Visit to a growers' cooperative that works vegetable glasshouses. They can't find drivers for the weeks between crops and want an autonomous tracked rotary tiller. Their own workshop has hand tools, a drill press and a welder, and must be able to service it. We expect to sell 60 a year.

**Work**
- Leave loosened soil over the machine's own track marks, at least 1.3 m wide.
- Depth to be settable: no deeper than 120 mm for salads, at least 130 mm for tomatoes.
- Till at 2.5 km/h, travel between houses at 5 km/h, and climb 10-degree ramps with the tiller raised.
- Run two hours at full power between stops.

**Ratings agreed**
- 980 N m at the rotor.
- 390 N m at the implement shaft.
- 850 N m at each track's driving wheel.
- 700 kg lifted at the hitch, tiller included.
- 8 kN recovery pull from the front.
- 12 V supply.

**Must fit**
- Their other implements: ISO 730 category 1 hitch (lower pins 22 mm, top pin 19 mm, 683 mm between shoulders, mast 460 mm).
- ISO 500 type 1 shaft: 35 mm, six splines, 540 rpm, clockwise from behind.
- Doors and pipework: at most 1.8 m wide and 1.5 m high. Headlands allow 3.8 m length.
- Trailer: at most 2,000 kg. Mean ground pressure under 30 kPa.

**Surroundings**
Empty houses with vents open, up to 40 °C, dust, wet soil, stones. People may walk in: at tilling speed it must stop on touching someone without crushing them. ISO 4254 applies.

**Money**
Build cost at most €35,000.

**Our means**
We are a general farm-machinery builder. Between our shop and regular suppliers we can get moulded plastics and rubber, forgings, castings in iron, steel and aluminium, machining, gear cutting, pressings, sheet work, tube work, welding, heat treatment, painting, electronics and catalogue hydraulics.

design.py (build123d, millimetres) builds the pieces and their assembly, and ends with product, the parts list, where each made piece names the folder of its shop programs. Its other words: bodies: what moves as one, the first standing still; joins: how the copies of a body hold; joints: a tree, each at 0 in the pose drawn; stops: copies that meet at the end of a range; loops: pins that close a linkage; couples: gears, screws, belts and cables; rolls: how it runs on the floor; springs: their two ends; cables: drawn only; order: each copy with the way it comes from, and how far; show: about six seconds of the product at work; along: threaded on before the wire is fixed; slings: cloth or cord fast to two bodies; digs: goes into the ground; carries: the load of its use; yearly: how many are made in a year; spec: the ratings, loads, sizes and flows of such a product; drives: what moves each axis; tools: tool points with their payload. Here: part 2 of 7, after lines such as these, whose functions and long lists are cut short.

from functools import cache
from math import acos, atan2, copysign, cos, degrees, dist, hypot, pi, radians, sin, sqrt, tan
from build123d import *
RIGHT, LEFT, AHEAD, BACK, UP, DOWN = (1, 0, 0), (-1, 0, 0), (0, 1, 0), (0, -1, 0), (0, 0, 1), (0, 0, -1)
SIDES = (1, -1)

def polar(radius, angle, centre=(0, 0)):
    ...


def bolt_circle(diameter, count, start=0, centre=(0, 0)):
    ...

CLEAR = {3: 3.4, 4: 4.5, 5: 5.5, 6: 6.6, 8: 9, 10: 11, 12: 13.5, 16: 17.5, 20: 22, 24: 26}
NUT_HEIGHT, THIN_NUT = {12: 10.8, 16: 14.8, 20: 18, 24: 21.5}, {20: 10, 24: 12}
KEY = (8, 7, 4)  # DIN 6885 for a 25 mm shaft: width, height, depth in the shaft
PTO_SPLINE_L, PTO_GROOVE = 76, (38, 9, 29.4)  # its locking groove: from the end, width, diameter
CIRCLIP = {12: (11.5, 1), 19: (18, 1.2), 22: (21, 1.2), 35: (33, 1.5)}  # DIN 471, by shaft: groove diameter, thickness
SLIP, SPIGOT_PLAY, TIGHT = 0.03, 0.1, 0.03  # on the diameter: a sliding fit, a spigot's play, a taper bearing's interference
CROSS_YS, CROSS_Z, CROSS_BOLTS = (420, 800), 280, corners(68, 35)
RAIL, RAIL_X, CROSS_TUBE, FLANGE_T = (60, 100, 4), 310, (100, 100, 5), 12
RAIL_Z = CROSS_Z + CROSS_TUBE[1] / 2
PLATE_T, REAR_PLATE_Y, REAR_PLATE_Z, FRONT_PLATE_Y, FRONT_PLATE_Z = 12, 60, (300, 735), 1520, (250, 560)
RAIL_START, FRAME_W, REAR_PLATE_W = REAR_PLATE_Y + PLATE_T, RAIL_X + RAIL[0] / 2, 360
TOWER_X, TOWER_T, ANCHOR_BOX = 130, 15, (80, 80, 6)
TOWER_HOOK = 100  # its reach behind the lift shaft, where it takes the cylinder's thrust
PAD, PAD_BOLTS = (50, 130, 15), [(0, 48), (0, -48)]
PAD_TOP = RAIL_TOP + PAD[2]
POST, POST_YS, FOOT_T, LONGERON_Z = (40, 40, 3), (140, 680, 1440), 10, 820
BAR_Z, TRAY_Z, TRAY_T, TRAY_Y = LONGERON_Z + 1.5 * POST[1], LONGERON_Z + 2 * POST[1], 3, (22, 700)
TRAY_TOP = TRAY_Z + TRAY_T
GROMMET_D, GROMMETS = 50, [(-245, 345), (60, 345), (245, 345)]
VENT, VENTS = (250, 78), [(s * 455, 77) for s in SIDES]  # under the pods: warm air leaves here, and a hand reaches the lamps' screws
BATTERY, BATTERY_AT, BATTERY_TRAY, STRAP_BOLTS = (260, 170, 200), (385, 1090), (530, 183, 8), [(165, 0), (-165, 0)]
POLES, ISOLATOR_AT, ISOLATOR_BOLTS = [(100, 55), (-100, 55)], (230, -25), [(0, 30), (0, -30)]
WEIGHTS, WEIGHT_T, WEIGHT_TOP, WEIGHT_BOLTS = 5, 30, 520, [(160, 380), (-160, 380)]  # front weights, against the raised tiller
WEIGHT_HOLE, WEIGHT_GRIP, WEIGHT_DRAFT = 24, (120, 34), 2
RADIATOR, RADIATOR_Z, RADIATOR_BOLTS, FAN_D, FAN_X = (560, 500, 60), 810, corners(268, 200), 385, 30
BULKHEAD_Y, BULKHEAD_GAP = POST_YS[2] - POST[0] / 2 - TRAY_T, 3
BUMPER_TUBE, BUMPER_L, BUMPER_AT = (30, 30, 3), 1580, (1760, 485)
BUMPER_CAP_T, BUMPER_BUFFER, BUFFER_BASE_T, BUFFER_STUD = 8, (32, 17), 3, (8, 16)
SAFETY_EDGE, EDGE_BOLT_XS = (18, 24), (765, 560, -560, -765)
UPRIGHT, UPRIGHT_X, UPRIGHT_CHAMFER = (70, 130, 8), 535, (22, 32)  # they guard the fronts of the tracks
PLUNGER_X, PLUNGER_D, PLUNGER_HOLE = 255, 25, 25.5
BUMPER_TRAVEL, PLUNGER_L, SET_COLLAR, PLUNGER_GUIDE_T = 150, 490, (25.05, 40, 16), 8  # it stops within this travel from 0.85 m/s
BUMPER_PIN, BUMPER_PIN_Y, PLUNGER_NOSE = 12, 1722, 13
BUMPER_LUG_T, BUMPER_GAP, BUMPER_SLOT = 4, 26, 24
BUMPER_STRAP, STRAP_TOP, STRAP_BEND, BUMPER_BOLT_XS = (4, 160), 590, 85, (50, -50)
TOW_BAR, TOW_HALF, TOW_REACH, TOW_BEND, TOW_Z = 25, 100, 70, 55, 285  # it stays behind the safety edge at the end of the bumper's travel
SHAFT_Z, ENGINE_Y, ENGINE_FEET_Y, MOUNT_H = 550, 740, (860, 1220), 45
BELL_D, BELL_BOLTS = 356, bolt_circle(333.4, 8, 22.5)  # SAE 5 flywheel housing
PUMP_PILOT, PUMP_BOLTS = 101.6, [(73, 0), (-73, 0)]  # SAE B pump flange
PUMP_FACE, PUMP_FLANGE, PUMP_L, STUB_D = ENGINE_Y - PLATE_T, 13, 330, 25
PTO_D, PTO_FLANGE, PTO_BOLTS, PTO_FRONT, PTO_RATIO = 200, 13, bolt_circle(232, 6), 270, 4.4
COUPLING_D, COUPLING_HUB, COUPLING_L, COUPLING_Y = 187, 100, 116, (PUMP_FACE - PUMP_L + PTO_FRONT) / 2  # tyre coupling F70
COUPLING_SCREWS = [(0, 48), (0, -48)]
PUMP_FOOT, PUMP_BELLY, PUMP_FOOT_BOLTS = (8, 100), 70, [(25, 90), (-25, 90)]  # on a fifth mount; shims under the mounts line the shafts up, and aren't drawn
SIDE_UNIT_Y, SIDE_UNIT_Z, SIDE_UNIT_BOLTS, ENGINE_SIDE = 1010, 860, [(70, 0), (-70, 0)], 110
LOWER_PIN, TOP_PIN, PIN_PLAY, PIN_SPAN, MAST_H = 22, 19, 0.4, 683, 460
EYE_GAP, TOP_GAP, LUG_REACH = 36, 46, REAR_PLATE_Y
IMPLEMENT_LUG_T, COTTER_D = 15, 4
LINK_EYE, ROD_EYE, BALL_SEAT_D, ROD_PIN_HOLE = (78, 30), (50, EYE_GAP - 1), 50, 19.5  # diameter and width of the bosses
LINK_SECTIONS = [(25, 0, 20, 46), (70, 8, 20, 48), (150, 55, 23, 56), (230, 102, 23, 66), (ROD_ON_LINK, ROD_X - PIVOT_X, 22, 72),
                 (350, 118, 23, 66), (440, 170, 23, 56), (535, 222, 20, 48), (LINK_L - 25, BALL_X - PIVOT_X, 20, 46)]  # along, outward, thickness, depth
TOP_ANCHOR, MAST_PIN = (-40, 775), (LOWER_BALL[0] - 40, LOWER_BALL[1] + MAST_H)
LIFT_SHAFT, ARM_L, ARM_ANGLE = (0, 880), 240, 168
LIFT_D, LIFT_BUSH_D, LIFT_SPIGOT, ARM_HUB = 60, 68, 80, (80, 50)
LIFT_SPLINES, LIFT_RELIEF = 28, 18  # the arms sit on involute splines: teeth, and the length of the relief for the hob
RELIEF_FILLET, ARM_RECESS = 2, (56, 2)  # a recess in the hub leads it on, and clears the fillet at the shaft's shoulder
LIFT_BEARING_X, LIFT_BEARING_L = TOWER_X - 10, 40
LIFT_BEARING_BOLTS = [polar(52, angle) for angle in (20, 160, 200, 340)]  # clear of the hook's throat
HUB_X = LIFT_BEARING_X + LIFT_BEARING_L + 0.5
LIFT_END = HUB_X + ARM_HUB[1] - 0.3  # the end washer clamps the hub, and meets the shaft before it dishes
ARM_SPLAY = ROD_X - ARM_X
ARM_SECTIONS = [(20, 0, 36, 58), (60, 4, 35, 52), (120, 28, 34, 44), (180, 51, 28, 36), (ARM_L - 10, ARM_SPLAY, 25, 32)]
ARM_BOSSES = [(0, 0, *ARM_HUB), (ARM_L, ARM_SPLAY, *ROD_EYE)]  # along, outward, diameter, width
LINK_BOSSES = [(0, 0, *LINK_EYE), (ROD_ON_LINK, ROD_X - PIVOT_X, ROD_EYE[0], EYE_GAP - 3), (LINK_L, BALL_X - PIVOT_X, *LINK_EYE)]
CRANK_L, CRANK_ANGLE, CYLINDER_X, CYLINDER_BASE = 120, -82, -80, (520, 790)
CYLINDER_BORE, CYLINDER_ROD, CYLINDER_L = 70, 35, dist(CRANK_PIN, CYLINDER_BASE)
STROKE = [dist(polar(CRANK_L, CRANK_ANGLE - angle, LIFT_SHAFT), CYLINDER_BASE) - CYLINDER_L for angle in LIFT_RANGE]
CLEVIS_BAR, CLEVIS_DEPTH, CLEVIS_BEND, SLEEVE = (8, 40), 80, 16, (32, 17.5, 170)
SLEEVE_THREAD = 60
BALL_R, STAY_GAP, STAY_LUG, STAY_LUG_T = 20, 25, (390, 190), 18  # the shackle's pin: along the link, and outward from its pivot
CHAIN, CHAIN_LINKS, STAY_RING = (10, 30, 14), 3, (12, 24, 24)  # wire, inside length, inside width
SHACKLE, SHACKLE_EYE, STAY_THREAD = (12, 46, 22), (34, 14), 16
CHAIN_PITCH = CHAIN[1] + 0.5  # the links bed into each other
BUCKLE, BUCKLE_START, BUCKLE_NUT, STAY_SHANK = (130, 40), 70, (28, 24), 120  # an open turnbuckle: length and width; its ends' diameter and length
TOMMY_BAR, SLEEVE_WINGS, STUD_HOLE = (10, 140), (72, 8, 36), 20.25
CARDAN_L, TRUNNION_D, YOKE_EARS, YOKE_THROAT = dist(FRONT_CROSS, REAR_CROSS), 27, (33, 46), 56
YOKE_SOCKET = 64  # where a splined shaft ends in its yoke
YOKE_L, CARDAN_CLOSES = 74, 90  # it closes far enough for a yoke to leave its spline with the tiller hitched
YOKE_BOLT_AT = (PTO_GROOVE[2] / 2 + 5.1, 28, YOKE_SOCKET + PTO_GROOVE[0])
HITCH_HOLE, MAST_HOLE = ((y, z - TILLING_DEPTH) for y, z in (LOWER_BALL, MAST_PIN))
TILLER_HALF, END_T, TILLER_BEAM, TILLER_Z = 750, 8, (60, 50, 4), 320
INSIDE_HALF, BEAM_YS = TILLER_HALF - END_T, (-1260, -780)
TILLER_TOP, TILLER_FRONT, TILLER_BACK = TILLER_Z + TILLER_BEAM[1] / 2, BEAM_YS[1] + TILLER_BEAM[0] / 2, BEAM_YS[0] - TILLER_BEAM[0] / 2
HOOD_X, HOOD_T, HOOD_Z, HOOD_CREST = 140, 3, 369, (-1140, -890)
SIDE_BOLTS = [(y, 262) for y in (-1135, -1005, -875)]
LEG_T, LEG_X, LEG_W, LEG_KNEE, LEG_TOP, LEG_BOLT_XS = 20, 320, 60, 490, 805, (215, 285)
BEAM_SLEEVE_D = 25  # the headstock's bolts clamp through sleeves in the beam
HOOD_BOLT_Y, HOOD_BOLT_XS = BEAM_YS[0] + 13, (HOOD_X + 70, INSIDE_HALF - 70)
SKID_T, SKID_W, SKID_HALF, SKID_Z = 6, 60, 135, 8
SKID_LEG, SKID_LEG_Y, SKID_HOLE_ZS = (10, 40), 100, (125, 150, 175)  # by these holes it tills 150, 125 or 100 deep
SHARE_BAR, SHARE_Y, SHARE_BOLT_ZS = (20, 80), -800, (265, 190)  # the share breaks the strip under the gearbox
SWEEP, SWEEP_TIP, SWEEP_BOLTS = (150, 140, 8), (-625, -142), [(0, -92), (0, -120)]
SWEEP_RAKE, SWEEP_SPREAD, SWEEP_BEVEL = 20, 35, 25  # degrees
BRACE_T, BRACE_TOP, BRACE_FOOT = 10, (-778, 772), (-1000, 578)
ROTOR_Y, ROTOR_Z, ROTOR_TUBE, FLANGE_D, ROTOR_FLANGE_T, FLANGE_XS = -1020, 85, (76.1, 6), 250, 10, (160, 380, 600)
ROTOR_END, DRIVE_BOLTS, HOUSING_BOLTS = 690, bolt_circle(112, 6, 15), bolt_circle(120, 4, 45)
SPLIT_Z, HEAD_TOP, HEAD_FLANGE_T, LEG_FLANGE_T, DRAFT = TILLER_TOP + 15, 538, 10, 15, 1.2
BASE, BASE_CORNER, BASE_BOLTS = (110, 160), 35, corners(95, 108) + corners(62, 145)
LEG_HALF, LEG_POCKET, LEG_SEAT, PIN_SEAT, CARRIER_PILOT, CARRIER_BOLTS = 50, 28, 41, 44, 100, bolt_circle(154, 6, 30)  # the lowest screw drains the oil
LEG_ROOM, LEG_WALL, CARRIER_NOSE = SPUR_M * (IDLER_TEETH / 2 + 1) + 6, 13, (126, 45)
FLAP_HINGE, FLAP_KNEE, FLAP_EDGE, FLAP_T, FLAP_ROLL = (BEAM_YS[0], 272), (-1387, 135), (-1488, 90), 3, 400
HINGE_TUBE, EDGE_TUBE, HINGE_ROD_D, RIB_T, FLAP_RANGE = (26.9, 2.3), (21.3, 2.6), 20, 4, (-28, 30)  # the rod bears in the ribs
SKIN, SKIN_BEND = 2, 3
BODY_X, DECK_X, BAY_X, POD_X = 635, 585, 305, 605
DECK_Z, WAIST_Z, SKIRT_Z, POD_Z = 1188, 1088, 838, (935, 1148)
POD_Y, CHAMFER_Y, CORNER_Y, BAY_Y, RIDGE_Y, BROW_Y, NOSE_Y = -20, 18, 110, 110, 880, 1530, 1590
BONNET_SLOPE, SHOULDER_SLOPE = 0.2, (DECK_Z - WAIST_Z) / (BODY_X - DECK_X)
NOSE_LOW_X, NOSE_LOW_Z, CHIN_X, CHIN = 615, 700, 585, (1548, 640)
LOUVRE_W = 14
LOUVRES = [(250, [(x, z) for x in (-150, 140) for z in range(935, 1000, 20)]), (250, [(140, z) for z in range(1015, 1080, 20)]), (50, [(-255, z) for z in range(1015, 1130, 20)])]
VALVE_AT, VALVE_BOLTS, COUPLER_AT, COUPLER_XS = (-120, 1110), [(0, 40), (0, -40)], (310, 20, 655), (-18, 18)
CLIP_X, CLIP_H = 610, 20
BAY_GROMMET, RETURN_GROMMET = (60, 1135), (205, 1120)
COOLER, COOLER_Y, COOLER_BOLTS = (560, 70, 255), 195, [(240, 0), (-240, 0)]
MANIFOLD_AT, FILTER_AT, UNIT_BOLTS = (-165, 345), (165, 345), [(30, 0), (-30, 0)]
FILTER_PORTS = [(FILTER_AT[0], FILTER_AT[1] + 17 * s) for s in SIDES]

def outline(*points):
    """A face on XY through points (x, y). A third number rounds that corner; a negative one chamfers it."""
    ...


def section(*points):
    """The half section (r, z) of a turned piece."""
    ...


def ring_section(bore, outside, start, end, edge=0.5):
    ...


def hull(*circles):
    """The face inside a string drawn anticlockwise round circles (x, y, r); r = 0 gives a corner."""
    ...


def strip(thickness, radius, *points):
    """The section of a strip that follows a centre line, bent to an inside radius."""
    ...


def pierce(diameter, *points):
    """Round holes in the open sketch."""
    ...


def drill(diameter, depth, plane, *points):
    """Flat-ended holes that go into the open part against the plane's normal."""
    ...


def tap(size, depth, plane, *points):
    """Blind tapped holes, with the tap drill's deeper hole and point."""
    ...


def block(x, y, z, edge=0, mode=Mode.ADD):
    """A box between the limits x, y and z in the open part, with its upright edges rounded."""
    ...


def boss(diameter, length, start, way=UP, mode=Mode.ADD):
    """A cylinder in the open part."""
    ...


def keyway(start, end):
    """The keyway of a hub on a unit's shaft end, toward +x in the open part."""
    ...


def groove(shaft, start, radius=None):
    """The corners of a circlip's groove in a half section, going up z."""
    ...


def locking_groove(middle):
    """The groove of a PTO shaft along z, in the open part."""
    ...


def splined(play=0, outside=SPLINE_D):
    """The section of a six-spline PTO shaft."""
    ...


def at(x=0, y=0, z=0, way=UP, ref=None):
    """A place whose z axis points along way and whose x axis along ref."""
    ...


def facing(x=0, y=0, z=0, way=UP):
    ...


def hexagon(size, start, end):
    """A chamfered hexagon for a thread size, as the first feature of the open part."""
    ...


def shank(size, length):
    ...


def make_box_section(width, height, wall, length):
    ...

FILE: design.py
# Main frame


def make_rear_plate():
    low, top = REAR_PLATE_Z
    with BuildPart() as plate:
        with BuildSketch():
            add(outline((-REAR_PLATE_W, low, 15), (REAR_PLATE_W, low, 15), (REAR_PLATE_W, top, 30), (-REAR_PLATE_W, top, 30)))
            pierce(PTO_D + 0.4, (0, SHAFT_Z))
            pierce(12, *((x, SHAFT_Z + z) for x, z in PTO_BOLTS))
        extrude(amount=PLATE_T)
    return plate.part


def make_front_plate():
    low, top = FRONT_PLATE_Z
    with BuildPart() as plate:
        with BuildSketch():
            add(outline((-150, low, 20), (150, low, 20), (FRAME_W, RAIL_Z - 15, 10), (FRAME_W, top, 30), (-FRAME_W, top, 30), (-FRAME_W, RAIL_Z - 15, 10)))
            pierce(6, *((x, BUMPER_AT[1]) for x in BUMPER_BOLT_XS))
            pierce(PLUNGER_HOLE, *((s * PLUNGER_X, BUMPER_AT[1]) for s in SIDES))
            pierce(CLEAR[20], *WEIGHT_BOLTS)
        extrude(amount=PLATE_T)
    return plate.part


def make_front_weight():
    """A cast block with a hand hole; it lies between the rails, and under the plungers."""
    low, side, neck, shoulder = FRONT_PLATE_Z[0], RAIL_X - RAIL[0] / 2 - 8, PLUNGER_X - 35, BUMPER_AT[1] - 28
    half = [(150, low, 20), (side, low + 42, 10), (side, shoulder, 10), (neck, shoulder, 10), (neck, WEIGHT_TOP, 10)]
    with BuildPart() as weight:
        with BuildSketch():
            add(outline(*half, *((-x, z, r) for x, z, r in half[::-1])))
        extrude(amount=WEIGHT_T, taper=WEIGHT_DRAFT)
        with BuildSketch():
            with Locations(*WEIGHT_BOLTS):
                Circle(WEIGHT_HOLE / 2)
            with Locations((0, WEIGHT_TOP - 45)):
                SlotOverall(*WEIGHT_GRIP)
        extrude(amount=WEIGHT_T, taper=-WEIGHT_DRAFT, mode=Mode.SUBTRACT)
    return weight.part


def make_tower():
    """Carries a lift shaft bearing; the shaft drops in through the slot."""
    y, z = LIFT_SHAFT
    slot, front = LIFT_D / 2 + 1, CYLINDER_BASE[0] + LUG_REACH + ANCHOR_BOX[0] + 10
    with BuildPart() as tower:
        with BuildSketch():
            add(outline((RAIL_START, RAIL_Z), (CROSS_YS[0] + 40, RAIL_Z), (CROSS_YS[0] + 50, 430, 40), (front, 720, 30), (front, 845, 15), (y + 90, 845, 45), (y + 68, z + 45, 15),
                        (y - TOWER_HOOK, z + 45, 15), (y - TOWER_HOOK, REAR_PLATE_Z[1], 80), (RAIL_START, REAR_PLATE_Z[1])))
            add(outline((160, 420, 40), (380, 420, 40), (510, 700, 40), (160, 700, 40)), mode=Mode.SUBTRACT)
            add(outline((y - slot, z), (y + slot, z), (y + slot, z + 60), (y - slot, z + 60)), mode=Mode.SUBTRACT)
            pierce(LIFT_SPIGOT + 0.3, LIFT_SHAFT)
            pierce(10, *((y + a, z + b) for a, b in LIFT_BEARING_BOLTS))
        extrude(amount=TOWER_T)
    return tower.part


def make_link_lug():
    with BuildPart() as lug:
        with BuildSketch():
            add(hull((0, 0, 32), (LUG_REACH, -38, 0), (LUG_REACH, 38, 0)))
            pierce(LOWER_PIN + PIN_PLAY, (0, 0))
        extrude(amount=PLATE_T)
    return lug.part


def make_top_lug():
    with BuildPart() as lug:
        with BuildSketch():
            add(hull((*TOP_ANCHOR, 28), (REAR_PLATE_Y - 12, 686, 0), (REAR_PLATE_Y, 686, 0), (REAR_PLATE_Y, REAR_PLATE_Z[1], 0)))
            pierce(TOP_PIN + PIN_PLAY, TOP_ANCHOR)
        extrude(amount=PLATE_T)
    return lug.part


def make_battery_tray():
    with BuildPart() as tray:
        with BuildSketch():
            RectangleRounded(*BATTERY_TRAY[:2], 4)
            pierce(8, *STRAP_BOLTS)
            pierce(CLEAR[6], *((ISOLATOR_AT[0] + x, ISOLATOR_AT[1] + y) for x, y in ISOLATOR_BOLTS))
        extrude(amount=BATTERY_TRAY[2])
    return tray.part


def make_battery_strap():
    side, top, foot = BATTERY[0] / 2 + 5, BATTERY[2] + 1.5, STRAP_BOLTS[0][0] + 16
    with BuildPart() as strap:
        extrude(Plane.XZ * strip(3, 3, (-foot, 1.5), (-side, 1.5), (-side, top), (side, top), (side, 1.5), (foot, 1.5)), amount=20, both=True)
        drill(CLEAR[8], 3, facing(z=3), *STRAP_BOLTS)
    return strap.part


def make_tow_loop():
    with BuildPart() as loop:
        with BuildLine() as path:
            FilletPolyline((TOW_HALF, 0), (TOW_HALF, TOW_REACH), (-TOW_HALF, TOW_REACH), (-TOW_HALF, 0), radius=TOW_BEND)
        with BuildSketch(facing(TOW_HALF, way=AHEAD)):
            Circle(TOW_BAR / 2)
        sweep(path=path.line)
    return loop.part


def make_bumper_strap():
    """An arch of belting that carries the safety edge's lead from the front plate to the bar."""
    thickness, width = BUMPER_STRAP
    root, end, foot = FRONT_PLATE_Y + PLATE_T, BUMPER_AT[0] - BUMPER_TUBE[0] / 2, BUMPER_AT[1] - BUMPER_TUBE[1] / 2
    back, front = root + thickness / 2, end - thickness / 2
    with BuildPart() as strap:
        extrude(Plane.YZ * strip(thickness, STRAP_BEND, (back, foot), (back, STRAP_TOP), (front, STRAP_TOP), (front, foot)), amount=width / 2, both=True)
        drill(CLEAR[6], end - root, facing(y=root, way=BACK), *((x, BUMPER_AT[1]) for x in BUMPER_BOLT_XS))
    return strap.part


def make_bumper_bar():
    width, _, wall = BUMPER_TUBE
    back = facing(-width / 2, 0, BUMPER_L / 2, LEFT)
    with BuildPart() as bar:
        add(make_box_section(*BUMPER_TUBE, BUMPER_L))
        drill(6, wall, back, *((0, x) for x in BUMPER_BOLT_XS))
        drill(CLEAR[6], width, back, *((0, x) for x in EDGE_BOLT_XS))
    return bar.part


def make_bumper_upright():
    """Stands on the bar; x points outward."""
    (width, height, thickness), (run, rise) = UPRIGHT, UPRIGHT_CHAMFER
    with BuildPart() as upright:
        with BuildSketch():
            add(outline((-width / 2, 0), (width / 2 - run, 0), (width / 2, rise, 10), (width / 2, height, 6), (-width / 2, height, 6)))
        extrude(amount=thickness / 2, both=True)
    return upright.part


def make_bumper_lug():
    """The pin is at the origin; the slot runs outward, and lets the bar slant."""
    width, height, wall = BUMPER_TUBE
    corner = 1.5 * wall
    root = BUMPER_AT[0] - BUMPER_PIN_Y - width / 2 + corner - sqrt(corner**2 - (corner - (height - BUMPER_GAP) / 2) ** 2)
    with BuildPart() as lug:
        with BuildSketch():
            add(hull((0, 0, 14), (BUMPER_SLOT, 0, 14), (BUMPER_SLOT + 20, root, 0), (-20, root, 0)))
            add(hull(*((x, 0, (BUMPER_PIN + PIN_PLAY) / 2) for x in (0, BUMPER_SLOT))), mode=Mode.SUBTRACT)
        extrude(amount=BUMPER_LUG_T)
    return lug.part


def make_plunger():
    """The pin's hole lies along y through the origin."""
    radius, tail = PLUNGER_D / 2, PLUNGER_NOSE - PLUNGER_L
    with BuildPart() as plunger:
        revolve(section((0, tail), (radius, tail, -1), (radius, PLUNGER_NOSE, -1), (0, PLUNGER_NOSE)), Axis.Z)
        boss(BUMPER_PIN + 0.2, 2 * PLUNGER_D, (0, -PLUNGER_D, 0), AHEAD, Mode.SUBTRACT)
    return plunger.part


def make_plunger_guide():
    """Stands on a rail's inner face; the plunger is at the origin."""
    rail, foot = RAIL_X - RAIL[0] / 2 - PLUNGER_X, RAIL_Z + 20 - BUMPER_AT[1]
    with BuildPart() as guide:
        with BuildSketch():
            add(outline((rail, foot), (rail, 22, 12), (-24, 22, 12), (-24, -30, 30), (rail - 20, foot, 6)))
            pierce(PLUNGER_HOLE, (0, 0))
        extrude(amount=PLUNGER_GUIDE_T / 2, both=True)
    return guide.part


def make_buffer_base():
    """The plated disc and stud of a rubber buffer."""
    with BuildPart() as base:
        boss(BUMPER_BUFFER[0], BUFFER_BASE_T, (0, 0, 0))
        shank(*BUFFER_STUD)
    return base.part


def make_bumper_buffer():
    diameter, height = BUMPER_BUFFER
    with BuildPart() as buffer:
        revolve(section((0, 0), (diameter / 2 - 1, 0), (diameter / 2 - 2, height, 6), (0, height)), Axis.Z)
    return buffer.part


def make_safety_edge():
    """A rubber nose on a tapped rail, along x; z = 0 is its back."""
    depth, height = SAFETY_EDGE
    with BuildPart() as edge:
        with BuildSketch(Plane.YZ):
            add(outline((-height / 2, 0), (height / 2, 0), (height / 2, depth, 8), (-height / 2, depth, 8)))
        extrude(amount=BUMPER_L / 2 - 5, both=True)
        drill(6, 11, facing(way=DOWN), *((x, 0) for x in EDGE_BOLT_XS))
    return edge.part


# Subframe


def tray_holes():
    """Hole sizes and centres in the tray for all that stands on it."""
    spots = lambda places: [(p.position.X, p.position.Y) for p in places]
    return [(GROMMET_D, GROMMETS + spots(PLACES["Drain plug"])), (36, [MANIFOLD_AT]), (28, FILTER_PORTS), (CLEAR[8], spots(PLACES["Tray bolt"])), (CLEAR[6], spots(PLACES["Isolator screw"]))]


def make_tray():
    """The floor of the pods, with a skirt turned down behind each."""
    back, front = TRAY_Y
    with BuildPart() as tray:
        extrude(Plane.YZ * strip(TRAY_T, 3, (back, SKIRT_Z), (back, TRAY_Z + TRAY_T / 2), (front, TRAY_Z + TRAY_T / 2)), amount=POD_X - 3, both=True)
        block((6 - BAY_X, BAY_X - 6), (0, BAY_Y - 4), (SKIRT_Z - 1, TRAY_TOP + 1), 8, Mode.SUBTRACT)
        for size, centres in tray_holes():
            drill(size, TRAY_T, facing(z=TRAY_TOP), *centres)
        with BuildSketch(facing(z=TRAY_TOP)):
            with Locations(*VENTS):
                RectangleRounded(*VENT, 20)
        extrude(amount=-TRAY_T, mode=Mode.SUBTRACT)
    return tray.part


def make_bay_panel():
    """The louvred back wall of the rear bay, with its two side walls."""
    x, top = BAY_X - 2, DECK_Z - 1
    wall = outline((POD_Y + 2, POD_Z[0] + 2), (CHAMFER_Y + 2, TRAY_TOP), (BAY_Y + 5, TRAY_TOP), (BAY_Y + 5, top), (CHAMFER_Y + 2, top), (POD_Y + 2, POD_Z[1] - 2))
    back = facing(y=BAY_Y - SKIN, way=BACK)
    with BuildPart() as panel:
        extrude(Pos(0, 0, TRAY_TOP) * strip(SKIN, 3, (x, POD_Y), (x, BAY_Y - SKIN / 2), (-x, BAY_Y - SKIN / 2), (-x, POD_Y)), amount=top - TRAY_TOP, dir=UP)
        extrude(Plane.YZ * wall, amount=BAY_X, both=True, mode=Mode.INTERSECT)
        with BuildSketch(back):
            for length, centres in LOUVRES:
                with Locations(*centres):
                    SlotOverall(length, LOUVRE_W)
        extrude(amount=-SKIN, mode=Mode.SUBTRACT)
        drill(CLEAR[8], SKIN, back, *((VALVE_AT[0] + a, VALVE_AT[1] + b) for a, b in VALVE_BOLTS))
        drill(GROMMET_D, SKIN, back, BAY_GROMMET, RETURN_GROMMET)
    return panel.part


def make_cowl():
    """Closes the gap between the louvres and the oil cooler."""
    side, top, notch = COOLER[0] / 2 + 3, COOLER[2] + 4, GROMMET_D / 2 + 5
    with BuildPart() as cowl:
        extrude(Plane.XZ * strip(SKIN, SKIN_BEND, (side, 0), (side, top), (-side, top), (-side, 0)), amount=COOLER_Y - COOLER[1] / 2 - BAY_Y - 1, dir=AHEAD)
        block((BAY_GROMMET[0] - notch, BAY_GROMMET[0] + notch), (-10, 32), (top - SKIN, top + SKIN), 5, Mode.SUBTRACT)
    return cowl.part


def make_bulkhead():
    """Parts the radiator's intake in the nose from the engine's bay; drawn in (x, z)."""
    fall, side = BONNET_SLOPE * (BULKHEAD_Y + TRAY_T - RIDGE_Y) + BULKHEAD_GAP, BODY_X - BULKHEAD_GAP
    half = [(FRAME_W, RADIATOR_Z - RADIATOR[1] / 2 - 15), (side, CHIN[1] - 20), (side, WAIST_Z - fall), (DECK_X - BULKHEAD_GAP, DECK_Z - fall)]
    with BuildPart() as bulkhead:
        with BuildSketch():
            add(outline(*((x, z, 6) for x, z in half), *((-x, z, 6) for x, z in half[::-1])))
            with Locations((0, RADIATOR_Z)):
                RectangleRounded(RADIATOR[0] - 50, RADIATOR[1] - 30, 10, mode=Mode.SUBTRACT)
            with Locations(*((s * RAIL_X, LONGERON_Z + POST[1] / 2) for s in SIDES)):
                RectangleRounded(POST[0] + 2, POST[1] + 2, 3, mode=Mode.SUBTRACT)
            pierce(CLEAR[8], *((x, RADIATOR_Z + z) for x, z in RADIATOR_BOLTS))
            pierce(50, *((s * (CLIP_X - 12), WAIST_Z - fall + SHOULDER_SLOPE * (side - CLIP_X)) for s in SIDES))  # the shell's leads drop into these notches
        extrude(amount=TRAY_T)
    return bulkhead.part


# Power train


def engine_feet():
    return [(s * RAIL_X, y - ENGINE_Y) for s in SIDES for y in ENGINE_FEET_Y]


def make_engine():
    """The origin is the middle of the flywheel housing's face."""
    foot = PAD_TOP + MOUNT_H - SHAFT_Z
    with BuildPart() as engine:
        boss(BELL_D, 75, (0, 0, 0), AHEAD)
        block((-125, 125), (75, 490), (-110, 230), 20)  # block
        block((-105, 105), (170, 470), (-205, -110), 25)  # sump
        block((-ENGINE_SIDE, ENGINE_SIDE), (85, 480), (230, 360), 15)  # head
        block((-75, 75), (100, 465), (360, 420), 30)  # rocker cover
        boss(50, 20, (0, 400, 420))  # oil filler
        block((-140, 140), (490, 530), (-90, 200), 12)  # timing case
        boss(140, 35, (0, 530, 0), AHEAD)  # belt pulley
        boss(125, 150, (-185, 385, 130), AHEAD)  # alternator
        boss(90, 190, (-165, 60, 55), AHEAD)  # starter
        block((120, 200), (200, 380), (60, 190), 10)  # injection pump and governor
        boss(70, 120, (165, 145, 60))  # fuel filter
        block((120, 165), (125, 165), (160, 180))
        boss(85, 100, (170, 400, 30), AHEAD)  # gear pump for the hitch
        for y in ENGINE_FEET_Y:
            span = y - ENGINE_Y - 35, y - ENGINE_Y + 35
            block((22 - RAIL_X, RAIL_X - 22), span, (foot + 14, foot + 28))  # bearer, with a cranked foot at each end
            for s in SIDES:
                block(sorted((s * (RAIL_X - 36), s * (RAIL_X + 30))), span, (foot, foot + 14))
        boss(300, 65, (0, 0, 0), AHEAD, Mode.SUBTRACT)
        boss(60.1, 110, (0, 0, 0), AHEAD, Mode.SUBTRACT)
        drill(CLEAR[12], 14, facing(z=foot + 14), *engine_feet())
        drill(10, 22, facing(way=BACK), *BELL_BOLTS)
        for s in SIDES:
            drill(8, 18, engine_side(s), *SIDE_UNIT_BOLTS)
    return engine.part


def engine_side(s):
    return facing(s * ENGINE_SIDE, SIDE_UNIT_Y - ENGINE_Y, SIDE_UNIT_Z - SHAFT_Z, (s, 0, 0))


def keyed_stub(start, end):
    """A unit's shaft end along z with its key, in the open part."""
    width, height, seat = KEY
    boss(STUB_D - SLIP, end - start, (0, 0, start))
    block((0, STUB_D / 2 + height - seat), (0.02 - width / 2, width / 2 - 0.02), (start + 4, end - 4))


def make_flywheel():
    """With the crankshaft's end and the flexible coupling that takes the pump's shaft."""
    with BuildPart() as wheel:
        revolve(section((0, 4), (45, 4), (45, 18), (100, 18), (100, 30), (142, 30), (142, 64.9), (30, 64.9), (30, 109.9), (0, 109.9)), Axis.Z)
        boss(STUB_D, 50, (0, 0, 0), mode=Mode.SUBTRACT)
        keyway(0, 50)
    return wheel.part


def make_pump_plate():
    with BuildPart() as plate:
        with BuildSketch():
            Circle(BELL_D / 2 + 8)
            pierce(PUMP_PILOT + 0.3, (0, 0))
            pierce(CLEAR[10], *BELL_BOLTS)
            pierce(12, *PUMP_BOLTS)
        extrude(amount=PLATE_T)
    return plate.part


def make_pump():
    """z = 0 is the flange's face and the pump lies behind it; -y is its top."""
    with BuildPart() as pump:
        with BuildSketch(Plane.XY.offset(-PUMP_FLANGE)):
            add(hull((-73, 0, 16), (0, -8, 55), (73, 0, 16), (0, 8, 55)))
            pierce(CLEAR[12], *PUMP_BOLTS)
        extrude(amount=PUMP_FLANGE)
        boss(PUMP_PILOT, 9, (0, 0, 0))
        boss(110, PUMP_L - PUMP_FLANGE, (0, 0, -PUMP_L))
        for z in (-195, -PUMP_L + 5):
            block((-72, 72), (-70, PUMP_BELLY), (z, z + 125), 18)
            block((-45, 45), (-105, -70), (z + 30, z + 90), 5)  # servo valve
            boss(38, 180, (-90, -88, z + 60), RIGHT)  # its two coils
        boss(40.1, PUMP_L + 9, (0, 0, -PUMP_L), mode=Mode.SUBTRACT)
        boss(70.1, 20.2, (0, 0, -40.1), mode=Mode.SUBTRACT)
        drill(10, 16, pump_belly(), *((x, -y) for x, y in PUMP_FOOT_BOLTS))
    return pump.part


def pump_belly():
    """The pump's underside, over the fifth mount."""
    return facing(0, PUMP_BELLY, CROSS_YS[0] - PUMP_FACE, AHEAD)


def make_pump_foot():
    """A Z from the fifth mount, at the origin, up to the pump's tail."""
    (thickness, width), reach = PUMP_FOOT, PUMP_FOOT_BOLTS[0][1]
    top = SHAFT_Z - PUMP_BELLY - RAIL_Z - PAD[2] - MOUNT_H
    low, high = thickness / 2, top - thickness / 2
    with BuildPart() as foot:
        extrude(Plane.YZ * strip(thickness, 10, (-28, low), (reach / 2, low), (reach / 2, high), (reach + 18, high)), amount=width / 2, both=True)
        drill(CLEAR[12], thickness, facing(z=thickness))
        drill(CLEAR[10], thickness, facing(z=top), *PUMP_FOOT_BOLTS)
    return foot.part


def make_pump_shaft():
    with BuildPart() as shaft:
        boss(40, PUMP_L + 12, (0, 0, -PUMP_L - 2))
        boss(70, 20, (0, 0, -40))  # its fixed bearing
        keyed_stub(10, 58)
        keyed_stub(-PUMP_L - 60, -PUMP_L - 2)
    return shaft.part


def make_coupling():
    """Two keyed hubs with a rubber tyre between their flanges."""
    half = [(STUB_D / 2, COUPLING_L / 2, -1), (COUPLING_HUB / 2, COUPLING_L / 2, -2), (COUPLING_HUB / 2, 38), (72, 38, -2), (72, 25), (COUPLING_D / 2, 25, 22)]
    with BuildPart() as coupling:
        revolve(section(*half, *((p[0], -p[1], *p[2:]) for p in half[::-1])), Axis.Z)
        keyway(-COUPLING_L, COUPLING_L)
        drill(8, COUPLING_HUB / 2, facing(y=-COUPLING_HUB / 2, way=BACK), *COUPLING_SCREWS)
    return coupling.part


def make_pto_gearbox():
    """z runs forward from the plane of the lift shaft."""
    seat = REAR_PLATE_Y
    with BuildPart() as case:
        revolve(section((22.55, 0), (50, 0, -5), (60, seat - PTO_FLANGE), (130, seat - PTO_FLANGE, -2), (130, seat), (PTO_D / 2, seat), (PTO_D / 2, 170, -3), (85, 170),
                        (85, PTO_FRONT, -12), (22.55, PTO_FRONT)), Axis.Z)
        drill(CLEAR[12], PTO_FLANGE, facing(z=seat), *PTO_BOLTS)
    return case.part


def make_pto_input():
    with BuildPart() as shaft:
        boss(45, PTO_FRONT - 148.1, (0, 0, 150.1))
        keyed_stub(PTO_FRONT + 2, PTO_FRONT + 60)
    return shaft.part


def make_pto_stub():
    with BuildPart() as shaft:
        boss(45, 165, (0, 0, -15))
        extrude(Pos(0, 0, -15) * splined(), amount=PTO_SPLINE_L, dir=DOWN)
        locking_groove(PTO_GROOVE[0] - 15 - PTO_SPLINE_L)
    return shaft.part


def make_engine_mount():
    with BuildPart() as mount:
        with BuildSketch():
            add(hull((0, -48, 15), (4, 0, 24), (0, 48, 15), (-4, 0, 24)))
            pierce(CLEAR[12], *PAD_BOLTS)
        extrude(amount=FOOT_T)
        revolve(section((0, FOOT_T), (27, FOOT_T), (24, MOUNT_H, -2), (0, MOUNT_H)), Axis.Z)
        drill(12, 22, facing(z=MOUNT_H))
    return mount.part


def make_canister(diameter, length):
    """An air cleaner or silencer on its flange, along x."""
    with BuildPart() as unit:
        with BuildSketch():
            RectangleRounded(170, 50, 12)
            pierce(CLEAR[8], *SIDE_UNIT_BOLTS)
        extrude(amount=8)
        block((-40, 40), (-20, 20), (8, 60), 15)
        boss(diameter, length, (-length / 2, 0, 45 + diameter / 2), RIGHT)
        boss(40, 25, (length / 2, 0, 45 + diameter / 2), RIGHT)
    return unit.part


# Hitch


def make_pin(diameter, grip):
    """A headed pin with a circlip's groove; z = 0 is under the head."""
    radius, end = diameter / 2, -grip - 7
    with BuildPart() as pin:
        revolve(section((0, end), (radius, end, -1.5), *groove(diameter, -grip - CIRCLIP[diameter][1] - 0.4), (radius, 0), (radius + 4, 0), (radius + 4, 6, -1), (0, 6)), Axis.Z)
    return pin.part


def cotter_at(grip):
    return -grip - COTTER_D / 2 - 0.5


def make_hitch_pin(diameter, grip):
    """A headed pin that is pulled by hand, with a hole for a spring cotter; z = 0 is under the head."""
    radius, end = diameter / 2, cotter_at(grip) - 10
    with BuildPart() as pin:
        revolve(section((0, end), (radius, end, -3), (radius, 0), (radius + 4, 0), (radius + 4, 12, -1), (0, 12)), Axis.Z)
        boss(COTTER_D + 0.2, 2 * diameter, (-diameter, 0, cotter_at(grip)), RIGHT, Mode.SUBTRACT)
    return pin.part


def make_spring_cotter(pin):
    crest, waist = pin / 2 + 5.5, pin / 2 - 3.5
    with BuildPart() as cotter:
        with BuildLine() as path:
            FilletPolyline((-32, 0), (42, 0), (42, 18), (24, 18), (13, waist), (0, crest), (-13, waist), (-26, 16), radius=5)
        with BuildSketch(Plane.YZ.offset(-32)):
            Circle(COTTER_D / 2)
        sweep(path=path.line)
    return cotter.part


def make_ball(bore, width):
    with BuildPart() as ball:
        Sphere(BALL_R)
        Box(2 * BALL_R + 2, 2 * BALL_R + 2, 23, mode=Mode.INTERSECT)
        Cylinder(bore / 2 + 4, width)
        Cylinder((bore + PIN_PLAY) / 2, width, mode=Mode.SUBTRACT)
    return ball.part


def make_ball_seat():
    with BuildPart() as seat:
        revolve(ring_section(30, BALL_SEAT_D - 0.3, -9, 9), Axis.Z)
        Sphere(BALL_R + 0.15, mode=Mode.SUBTRACT)
    return seat.part


def make_rod_end(thread, length):
    """The eye lies on XY and the threaded shank along +x."""
    with BuildPart() as end:
        with BuildSketch():
            add(hull((0, 0, 28), (45, -thread / 2 - 1, 0), (45, thread / 2 + 1, 0)))
        extrude(amount=8, both=True)
        boss(thread, length - 40, (40, 0, 0), RIGHT)
        Sphere(BALL_R + 0.15, mode=Mode.SUBTRACT)
    return end.part


def make_lift_shaft(blank=False):
    """A journal at each end, and splines behind a relief for the hob."""
    end, start, shoulder = LIFT_END, HUB_X + LIFT_RELIEF, LIFT_BEARING_X - 0.5
    journal, relief = LIFT_D / 2 - 0.04, spline_radii(LIFT_SPLINES)[1]
    half = [(journal, end, -2.5), (journal, shoulder), (35, shoulder, -0.5)]
    with BuildPart() as shaft:
        revolve(section((0, end), *half, *((p[0], -p[1], *p[2:]) for p in half[::-1]), (0, -end)), Axis.Z)
        for s in SIDES:
            tap(12, 28, facing(z=s * end, way=(0, 0, s)))
            if not blank:
                inner, outer = s * HUB_X, s * (start + RELIEF_FILLET)
                revolve(section((LIFT_D, inner), (relief, inner, RELIEF_FILLET), (relief, outer, RELIEF_FILLET), (LIFT_D, outer)), Axis.Z, mode=Mode.SUBTRACT)
                shaft_splines(LIFT_SPLINES, *sorted((s * start, s * end)))
    return shaft.part


def make_crank():
    with BuildPart() as crank:
        with BuildSketch():
            add(hull((0, 0, 55), (CRANK_L, 0, 28)))
            pierce(70.4, (0, 0))
            pierce(LOWER_PIN + PIN_PLAY, (CRANK_L, 0))
        extrude(amount=PLATE_T)
    return crank.part


def make_lift_bearing():
    seat, spigot = TOWER_X + TOWER_T - LIFT_BEARING_X, LIFT_SPIGOT / 2
    with BuildPart() as housing:
        revolve(section((LIFT_BUSH_D / 2, 0, -1), (spigot, 0, -1), (spigot, seat), (64, seat, -0.5), (64, seat + 10, -1), (spigot - 1, seat + 10), (spigot - 1, LIFT_BEARING_L, -1),
                        (LIFT_BUSH_D / 2, LIFT_BEARING_L, -1)), Axis.Z)
        drill(CLEAR[10], 10, facing(z=seat + 10), *LIFT_BEARING_BOLTS)
    return housing.part


def oval(width, height):
    """A section that is a little fuller than an ellipse."""
    points = [Vector(x * width, y * height) * (1 + 0.1 * (k % 2)) for k, (x, y) in enumerate(bolt_circle(1, 8))]
    return Face(Wire([Edge.make_spline(points, periodic=True, parameters=list(range(9)))]))


def lever(sections, bosses, stock, draft):
    """A rounded shank along +x that blends into bosses along z, in the open part; the bosses' faces have stock, and draft from the plane XZ."""
    loft([Plane.YZ.offset(x) * Pos(0, z) * oval(depth, thickness) for x, z, thickness, depth in sections])
    for x, z, diameter, width in bosses:
        boss(diameter, 2 * width, (x, 0, z - width))
    rims = faces().filter_by(GeomType.CYLINDER).edges()
    fillet([edge for edge in faces().filter_by(GeomType.BSPLINE).edges() if edge in rims], 3)
    for x, z, diameter, width in bosses:
        radius, end = diameter / 2 + 1, width / 2 + stock
        waste = outline((radius, end), (radius, width + 1), (-radius, width + 1), (-radius, end), *[(0, end + radius * tan(radians(draft)))] * (draft > 0))
        extrude([Plane.YZ.offset(x) * Pos(0, z) * Rot(0, 0, turn) * waste for turn in (0, 180)], amount=radius, both=True, mode=Mode.SUBTRACT)


def make_lift_arm(stock=0):
    """With stock, as cast."""
    with BuildPart() as arm:
        lever(ARM_SECTIONS, ARM_BOSSES, stock, 2 if stock else 0)
        if not stock:
            drill(2 * spline_radii(LIFT_SPLINES)[2], ARM_HUB[1], facing(z=ARM_HUB[1] / 2))
            drill(*ARM_RECESS, facing(z=-ARM_HUB[1] / 2, way=DOWN))
            extrude(hub_splines(LIFT_SPLINES), amount=ARM_HUB[1] / 2, both=True, mode=Mode.SUBTRACT)
            drill(ROD_PIN_HOLE, ROD_EYE[1], facing(ARM_L, 0, ARM_SPLAY + ROD_EYE[1] / 2))
    return arm.part

def make_lower_link(drilled=True):
    """With the lug for its check chain; the bosses' faces stay as cast."""
    lug = Plane.XZ * hull((*STAY_LUG, 22), (*LINK_SECTIONS[5][:2], 4), (*LINK_SECTIONS[6][:2], 4))
    with BuildPart() as link:
        lever(LINK_SECTIONS, LINK_BOSSES, 0, 2)
        for half in (lug, -lug):
            extrude(half, amount=STAY_LUG_T / 2, taper=4)
        if drilled:
            for (x, z, *_), bore in zip(LINK_BOSSES, (BALL_SEAT_D, ROD_PIN_HOLE, BALL_SEAT_D)):
                drill(bore, EYE_GAP, facing(x, 0, z + EYE_GAP / 2))
            drill(CLEAR[STAY_THREAD], STAY_LUG_T, facing(STAY_LUG[0], STAY_LUG_T / 2, STAY_LUG[1], AHEAD))
    return link.part


def bow(wire, width, centre, way):
    """Half a ring in the plane XZ about a height on z, with its crown toward way (1 or -1), in the open part."""
    revolve(facing((width + wire) / 2, 0, centre) * Face(Wire.make_circle(wire / 2)), Axis((0, 0, centre), (0, -way, 0)), 180)


def make_chain():
    """Lies taut along z, from the inside of its first link."""
    wire, length, width = CHAIN
    with BuildPart(mode=Mode.PRIVATE) as link:
        for s in SIDES:
            boss(wire, length - width, (s * (width + wire) / 2, 0, width / 2))
            bow(wire, width, length / 2 + s * (length - width) / 2, s)
    with BuildPart() as chain:
        for k in range(CHAIN_LINKS):
            add(Pos(0, 0, k * CHAIN_PITCH) * Rot(0, 0, 90 * (k + 1)) * link.part)
    return chain.part


def make_shackle():
    """z = 0 is the inside of its crown; the pin lies along x, and screws into the lower eye."""
    (wire, length, width), (eye, thickness) = SHACKLE, SHACKLE_EYE
    with BuildPart() as shackle:
        bow(wire, width, width / 2, -1)
        for s, hole in zip(SIDES, (CLEAR[STAY_THREAD], STAY_THREAD)):
            boss(wire, length - width / 2, (s * (width + wire) / 2, 0, width / 2))
            boss(eye, thickness, shackle_side(s).origin, (-s, 0, 0))
            drill(hole, thickness, shackle_side(s))
    return shackle.part


def shackle_side(s):
    return facing(s * (SHACKLE[2] + SHACKLE[0] + SHACKLE_EYE[1]) / 2, 0, SHACKLE[1], (s, 0, 0))


def make_shackle_pin():
    """z = 0 is under its collar."""
    with BuildPart() as pin:
        boss(24, 5, (0, 0, 0))
        extrude(Plane.XZ * hull((0, 17, 10), (-9, 5, 0), (9, 5, 0)), amount=4, both=True)
        drill(8, 8, facing(0, 4, 17, AHEAD))
        shank(STAY_THREAD, 2 * shackle_side(1).origin.X)
    return pin.part


def make_turnbuckle():
    """An open body along z from z = 0, with its lock nut below."""
    (length, width), (diameter, depth) = BUCKLE, BUCKLE_NUT
    with BuildPart() as body:
        hexagon(STAY_THREAD, -NUT_HEIGHT[STAY_THREAD], 0)
        with BuildSketch(facing(z=length / 2, way=BACK)):
            RectangleRounded(width, length - 8, 19)
            RectangleRounded(STAY_THREAD + 4, length - 2 * depth, 2, mode=Mode.SUBTRACT)
        extrude(amount=7, both=True)
        for z in (0, length - depth):
            revolve(ring_section(STAY_THREAD - 4, diameter, z, z + depth, 1.5), Axis.Z)
        drill(STAY_THREAD, 2 * length, facing(z=length))
    return body.part


def make_ring_bolt():
    """z = 0 is the inside of the ring's crown."""
    wire, _, width = STAY_RING
    with BuildPart() as bolt:
        with Locations(at(z=-width / 2, way=BACK, ref=UP)):
            Torus((width + wire) / 2, wire / 2)
        revolve(section((0, -width - 4), (4, -width - 4), (11, -width - wire), (11, -width - wire - 5), (STAY_THREAD / 2, -width - wire - 5),
                        (STAY_THREAD / 2, 15 - STAY_SHANK, -1), (0, 15 - STAY_SHANK)), Axis.Z)
    return bolt.part


def make_clevis():
    """Flat bar bent to a U; the pin lies along x through the origin."""
    thickness, width = CLEVIS_BAR
    side, back = EYE_GAP / 2 + thickness / 2, -CLEVIS_DEPTH - thickness / 2
    with BuildPart() as clevis:
        extrude(strip(thickness, CLEVIS_BEND - thickness / 2 - 4, (side, 22), (side, back), (-side, back), (-side, 22)), amount=width / 2, both=True)
        boss(TOP_PIN + 0.5, 4 * side, (-2 * side, 0, 0), RIGHT, Mode.SUBTRACT)
        boss(STUD_HOLE, 30, (0, back + 15, 0), BACK, Mode.SUBTRACT)
    return clevis.part


def make_sleeve(outside, bore, length, thread, tommy=False):
    """A turnbuckle's body with wings or a tommy bar, tapped right-hand at the end that has the lock nut and left-hand at the other."""
    half = [(outside / 2, length / 2 - 35), (outside / 2 - 2.5, length / 2), (0, length / 2)]
    with BuildPart() as sleeve:
        revolve(section(*half, *((r, -z) for r, z in half[::-1])), Axis.Z)
        if not tommy:
            Box(*SLEEVE_WINGS)
        Cylinder(bore / 2, length, mode=Mode.SUBTRACT)
        for s in SIDES:
            drill(thread, SLEEVE_THREAD, facing(z=s * length / 2, way=(0, 0, s)))
        if tommy:
            boss(*TOMMY_BAR, (-TOMMY_BAR[1] / 2, 0, 0), RIGHT)
    return sleeve.part


def cylinder_eye():
    with BuildSketch(Plane.YZ) as eye:
        add(hull((0, 0, 25), (20, 40, 0), (-20, 40, 0)))
        pierce(LOWER_PIN + PIN_PLAY, (0, 0))
    return eye.sketch


def make_cylinder_barrel():
    """z runs from the base pin toward the rod."""
    with BuildPart() as barrel:
        extrude(cylinder_eye(), amount=EYE_GAP / 2 - 0.5, both=True)
        top = 140 + STROKE[1] - STROKE[0]
        revolve(section((0, 36), (41, 36, -3), (41, 335, -3), (CYLINDER_ROD / 2 + 0.1, 335), (CYLINDER_ROD / 2 + 0.1, top), (CYLINDER_BORE / 2, top), (CYLINDER_BORE / 2, 100), (0, 100)), Axis.Z)
        block((37, 75), (-25, 25), (60, 140), 4)  # hose-burst valve
    return barrel.part


def make_cylinder_rod():
    """z runs from the rod's pin toward the base."""
    piston = CYLINDER_L + STROKE[0] - 140
    with BuildPart() as rod:
        extrude(cylinder_eye(), amount=EYE_GAP / 2 - 0.5, both=True)
        boss(CYLINDER_ROD, piston - 36, (0, 0, 36))
        boss(CYLINDER_BORE - 0.2, 40, (0, 0, piston))
    return rod.part


# Cardan shaft: each part has its origin in the middle of a cross


def yoke():
    """Two ears on the x axis and a throat toward +z, in the open part."""
    inner, outer = YOKE_EARS
    extrude(Plane.XZ * outline((outer, -22), (outer, 50, 25), (26, YOKE_L), (-26, YOKE_L), (-outer, 50, 25), (-outer, -22), (-inner, -22), (-inner, YOKE_THROAT, 20), (inner, YOKE_THROAT, 20), (inner, -22)),
            amount=25, both=True)
    extrude(Plane.YZ * hull((0, 0, 20), (25, YOKE_L, 0), (-25, YOKE_L, 0)), amount=outer, both=True, mode=Mode.INTERSECT)
    boss(TRUNNION_D + 0.1, 2 * outer, (-outer, 0, 0), RIGHT, Mode.SUBTRACT)


def make_cross():
    inner, outer = YOKE_EARS
    with BuildPart() as cross:
        boss(44, 30, (0, 0, -15))
        for way in (RIGHT, AHEAD):
            boss(TRUNNION_D, 2 * outer, tuple(-outer * v for v in way), way)
            boss(TRUNNION_D + 2, 2 * inner - 0.4, tuple((0.2 - inner) * v for v in way), way)
    return cross.part


def make_end_yoke(clutch):
    """A splined yoke with the boss for its locking bolt; the tiller's end has a slip clutch with six springs."""
    _, half, z = YOKE_BOLT_AT
    with BuildPart() as part:
        yoke()
        boss(58, PTO_SPLINE_L + 2, (0, 0, YOKE_SOCKET - 2))
        block((8, 31), (-half, half), (z - 11, z + 11), 2)
        if clutch:
            boss(130, 27, (0, 0, z + 11))
            for x, y in bolt_circle(104, 6, 30):
                boss(20, 27, (x, y, z - 16))
        extrude(Pos(0, 0, YOKE_SOCKET) * splined(0.08), amount=80, dir=UP, mode=Mode.SUBTRACT)
        drill(10, 2 * half, facing(*YOKE_BOLT_AT, AHEAD))
    return part.part


def make_cardan_tube():
    with BuildPart() as part:
        yoke()
        boss(50, CARDAN_L - YOKE_L - CARDAN_CLOSES - 70, (0, 0, 70))
        block((-15.1, 15.1), (-15.1, 15.1), (YOKE_L, CARDAN_L), 3, Mode.SUBTRACT)
    return part.part


def make_cardan_bar():
    with BuildPart() as part:
        yoke()
        block((-15, 15), (-15, 15), (70, CARDAN_L - YOKE_L - CARDAN_CLOSES - 2), 3)
    return part.part


# Tiller frame


def make_rear_beam():
    with BuildPart() as beam:
        add(make_box_section(*TILLER_BEAM, 2 * INSIDE_HALF))
        drill(8, TILLER_BEAM[2], facing(HOOD_BOLT_Y - BEAM_YS[0], TILLER_BEAM[1] / 2, INSIDE_HALF, AHEAD), *((0, s * x) for s in SIDES for x in HOOD_BOLT_XS))
    return beam.part


def make_front_beam():
    with BuildPart() as beam:
        add(make_box_section(*TILLER_BEAM, 2 * INSIDE_HALF))
        drill(BEAM_SLEEVE_D, TILLER_BEAM[0], facing(TILLER_BEAM[0] / 2, way=RIGHT), *((0, INSIDE_HALF + s * x) for s in SIDES for x in LEG_BOLT_XS))
    return beam.part


def make_end_plate():
    with BuildPart() as plate:
        with BuildSketch():
            add(outline((TILLER_BACK - 4, 245, 10), (TILLER_BACK - 4, TILLER_TOP + 4, 4), (-1225, TILLER_TOP + 6, 20), (HOOD_CREST[0], 388, 20), (-865, 388, 20),
                        (TILLER_FRONT + 4, 358, 10), (TILLER_FRONT + 4, 275, 10), (-810, 232, 20), (-1200, 232, 20)))
            pierce(CLEAR[16], *SIDE_BOLTS)
            pierce(HINGE_ROD_D + 0.5, FLAP_HINGE)
        extrude(amount=END_T)
    return plate.part


def make_side_plate():
    with BuildPart() as plate:
        with BuildSketch():
            add(outline((-1175, 292, 10), (-1175, 225, 30), (ROTOR_Y - 80, SKID_Z + SKID_T, 6), (ROTOR_Y + 80, SKID_Z + SKID_T, 6), (-838, 225, 30), (-838, 292, 10)))
            pierce(CLEAR[16], *SIDE_BOLTS)
            pierce(CLEAR[10], *((ROTOR_Y + y, ROTOR_Z + z) for y, z in HOUSING_BOLTS))
            pierce(CLEAR[12], *((ROTOR_Y + s * SKID_LEG_Y, SKID_HOLE_ZS[0]) for s in SIDES))
        extrude(amount=END_T)
    return plate.part


def make_skid():
    middle, front = SKID_Z + SKID_T / 2, ROTOR_Y + SKID_HALF
    with BuildPart() as skid:
        extrude(strip(SKID_T, 20, (ROTOR_Y - SKID_HALF, middle), (front, middle), polar(75, 35, (front, middle))), amount=SKID_W / 2, both=True)
    return skid.part


def make_skid_leg():
    (thickness, width), foot, top = SKID_LEG, SKID_Z + SKID_T, SKID_HOLE_ZS[-1] + 22
    with BuildPart() as leg:
        with BuildSketch():
            add(outline((-width / 2, foot), (width / 2, foot), (width / 2, top, 12), (-width / 2, top, 12)))
            pierce(CLEAR[12], *((0, z) for z in SKID_HOLE_ZS))
        extrude(amount=thickness)
    return leg.part


def make_share_cheek():
    """Saddles the front beam from below, and meets the mount plate behind it."""
    back, under, top, low = TILLER_FRONT - TILLER_BEAM[0], TILLER_TOP - TILLER_BEAM[1], TILLER_TOP - 10, SHARE_BOLT_ZS[1] - 30
    with BuildPart() as cheek:
        with BuildSketch():
            add(outline((back - 52, top), (back - 52, under - 45, 30), (SHARE_Y - 35, low, 15), (SHARE_Y + 35, low, 15), (TILLER_FRONT + 20, under - 15, 30),
                        (TILLER_FRONT + 20, top, 8), (TILLER_FRONT, top), (TILLER_FRONT, under), (back, under), (back, top)))
            pierce(CLEAR[16], *((SHARE_Y, z) for z in SHARE_BOLT_ZS))
        extrude(amount=BRACE_T)
    return cheek.part


def sweep_seat():
    return facing(0, *SWEEP_TIP, (0, *polar(1, 90 - SWEEP_RAKE)))


def make_share_shank(blank=False):
    thickness, width = SHARE_BAR
    back, front, top = SHARE_Y - width / 2, SHARE_Y + width / 2, TILLER_TOP - TILLER_BEAM[1] - 3
    toe, throat = (polar(run, 180 - SWEEP_RAKE, SWEEP_TIP) for run in (55, (SWEEP_TIP[0] - front) / cos(radians(SWEEP_RAKE))))
    with BuildPart() as shank:
        with BuildSketch(Plane.YZ):
            add(outline((back, top, 8), (back, toe[1] + 5, 30), (toe[0], toe[1] - 10), toe, throat, (front, top, 8)))
            pierce(CLEAR[16], *((SHARE_Y, z) for z in SHARE_BOLT_ZS))
        extrude(amount=thickness / 2, both=True)
        if not blank:
            drill(10, 40, sweep_seat(), *SWEEP_BOLTS)
    return shank.part


def make_sweep():
    """A duckfoot; its point is at the origin, and both its edges are ground from above."""
    width, length, thickness = SWEEP
    wing, run = -width / 2 / tan(radians(SWEEP_SPREAD)), (thickness - 1) / tan(radians(SWEEP_BEVEL))
    with BuildPart() as duckfoot:
        with BuildSketch():
            add(outline((0, 0), (-width / 2, wing), (-width / 2, -length, 5), (width / 2, -length, 5), (width / 2, wing)))
            pierce(CLEAR[10], *SWEEP_BOLTS)
        extrude(amount=thickness)
        for s in SIDES:
            extrude(Rot(0, 0, s * SWEEP_SPREAD) * section((0, 1), (0, thickness), (-s * run, thickness)), amount=2 * length, both=True, mode=Mode.SUBTRACT)
    return duckfoot.part


def hood_line():
    low, high, half = TILLER_TOP + HOOD_T / 2, HOOD_Z + HOOD_T / 2, TILLER_BEAM[0] / 2
    return [(BEAM_YS[0], low), (BEAM_YS[0] + half, low), (HOOD_CREST[0], high), (HOOD_CREST[1], high), (BEAM_YS[1] - half, low), (BEAM_YS[1], low)]


def make_hood():
    with BuildPart() as hood:
        extrude(strip(HOOD_T, 3, *hood_line()), amount=INSIDE_HALF - HOOD_X)
        drill(CLEAR[8], HOOD_T, facing(HOOD_BOLT_Y, TILLER_TOP, way=BACK), *((0, x - HOOD_X) for x in HOOD_BOLT_XS))
    return hood.part


def make_hood_cheek():
    line = hood_line()
    with BuildPart() as cheek:
        extrude(outline((line[1][0], TILLER_TOP), *((y, z + HOOD_T / 2) for y, z in line[1:5]), (line[4][0], TILLER_TOP)), amount=HOOD_T)
    return cheek.part


def make_mount_plate():
    side, back, front = HOOD_X + 6, TILLER_BACK + TILLER_BEAM[0] - ROTOR_Y, TILLER_FRONT - TILLER_BEAM[0] - ROTOR_Y
    with BuildPart() as plate:
        with BuildSketch():
            add(outline((-side, back), (side, back), (side, front), (-side, front)))
            RectangleRounded(2 * LEG_HALF + 6, 2 * (LEG_ROOM + LEG_WALL + 6), 3, mode=Mode.SUBTRACT)
            pierce(10, *BASE_BOLTS)
        extrude(amount=10)
    return plate.part


def make_hitch_lug():
    with BuildPart() as lug:
        with BuildSketch():
            add(hull((*HITCH_HOLE, 30), (TILLER_FRONT, TILLER_TOP, 0), (TILLER_FRONT, TILLER_TOP - TILLER_BEAM[1], 0)))
            pierce(LOWER_PIN + PIN_PLAY, HITCH_HOLE)
        extrude(amount=IMPLEMENT_LUG_T)
    return lug.part


def make_headstock_leg():
    """Drawn in (x, z)."""
    apex, foot = TOP_GAP / 2 + PLATE_T, TILLER_TOP - TILLER_BEAM[1]
    with BuildPart() as leg:
        with BuildSketch():
            add(outline((LEG_BOLT_XS[0] - 28, foot, 8), (LEG_X, foot, 8), (LEG_X, LEG_KNEE, 190), (apex, LEG_TOP), (apex, LEG_TOP - 89),
                        (LEG_X - LEG_W, LEG_KNEE - 23, 130), (LEG_X - LEG_W, TILLER_TOP + 3, 12), (LEG_BOLT_XS[0] - 28, TILLER_TOP + 3, 8)))
            pierce(CLEAR[16], *((x, TILLER_Z) for x in LEG_BOLT_XS))
        extrude(amount=LEG_T)
    return leg.part


def make_mast_plate():
    with BuildPart() as plate:
        with BuildSketch():
            add(hull((*MAST_HOLE, 30), (TILLER_FRONT, LEG_TOP - 8, 20), (*BRACE_TOP, 28), (TILLER_FRONT + 10, LEG_TOP - 78, 24)))
            pierce(TOP_PIN + PIN_PLAY, MAST_HOLE)
            pierce(CLEAR[16], BRACE_TOP)
        extrude(amount=PLATE_T)
    return plate.part


def make_brace():
    with BuildPart() as brace:
        with BuildSketch():
            add(hull((*BRACE_TOP, 24), (*BRACE_FOOT, 24)))
            pierce(CLEAR[16], BRACE_TOP, BRACE_FOOT)
        extrude(amount=BRACE_T)
    return brace.part


def make_cover_ear():
    y, base = BRACE_FOOT[0], HEAD_TOP + 10
    with BuildPart() as ear:
        with BuildSketch():
            add(hull((*BRACE_FOOT, 24), (y - 40, base, 0), (y + 40, base, 0)))
            pierce(CLEAR[16], BRACE_FOOT)
        extrude(amount=PLATE_T)
    return ear.part
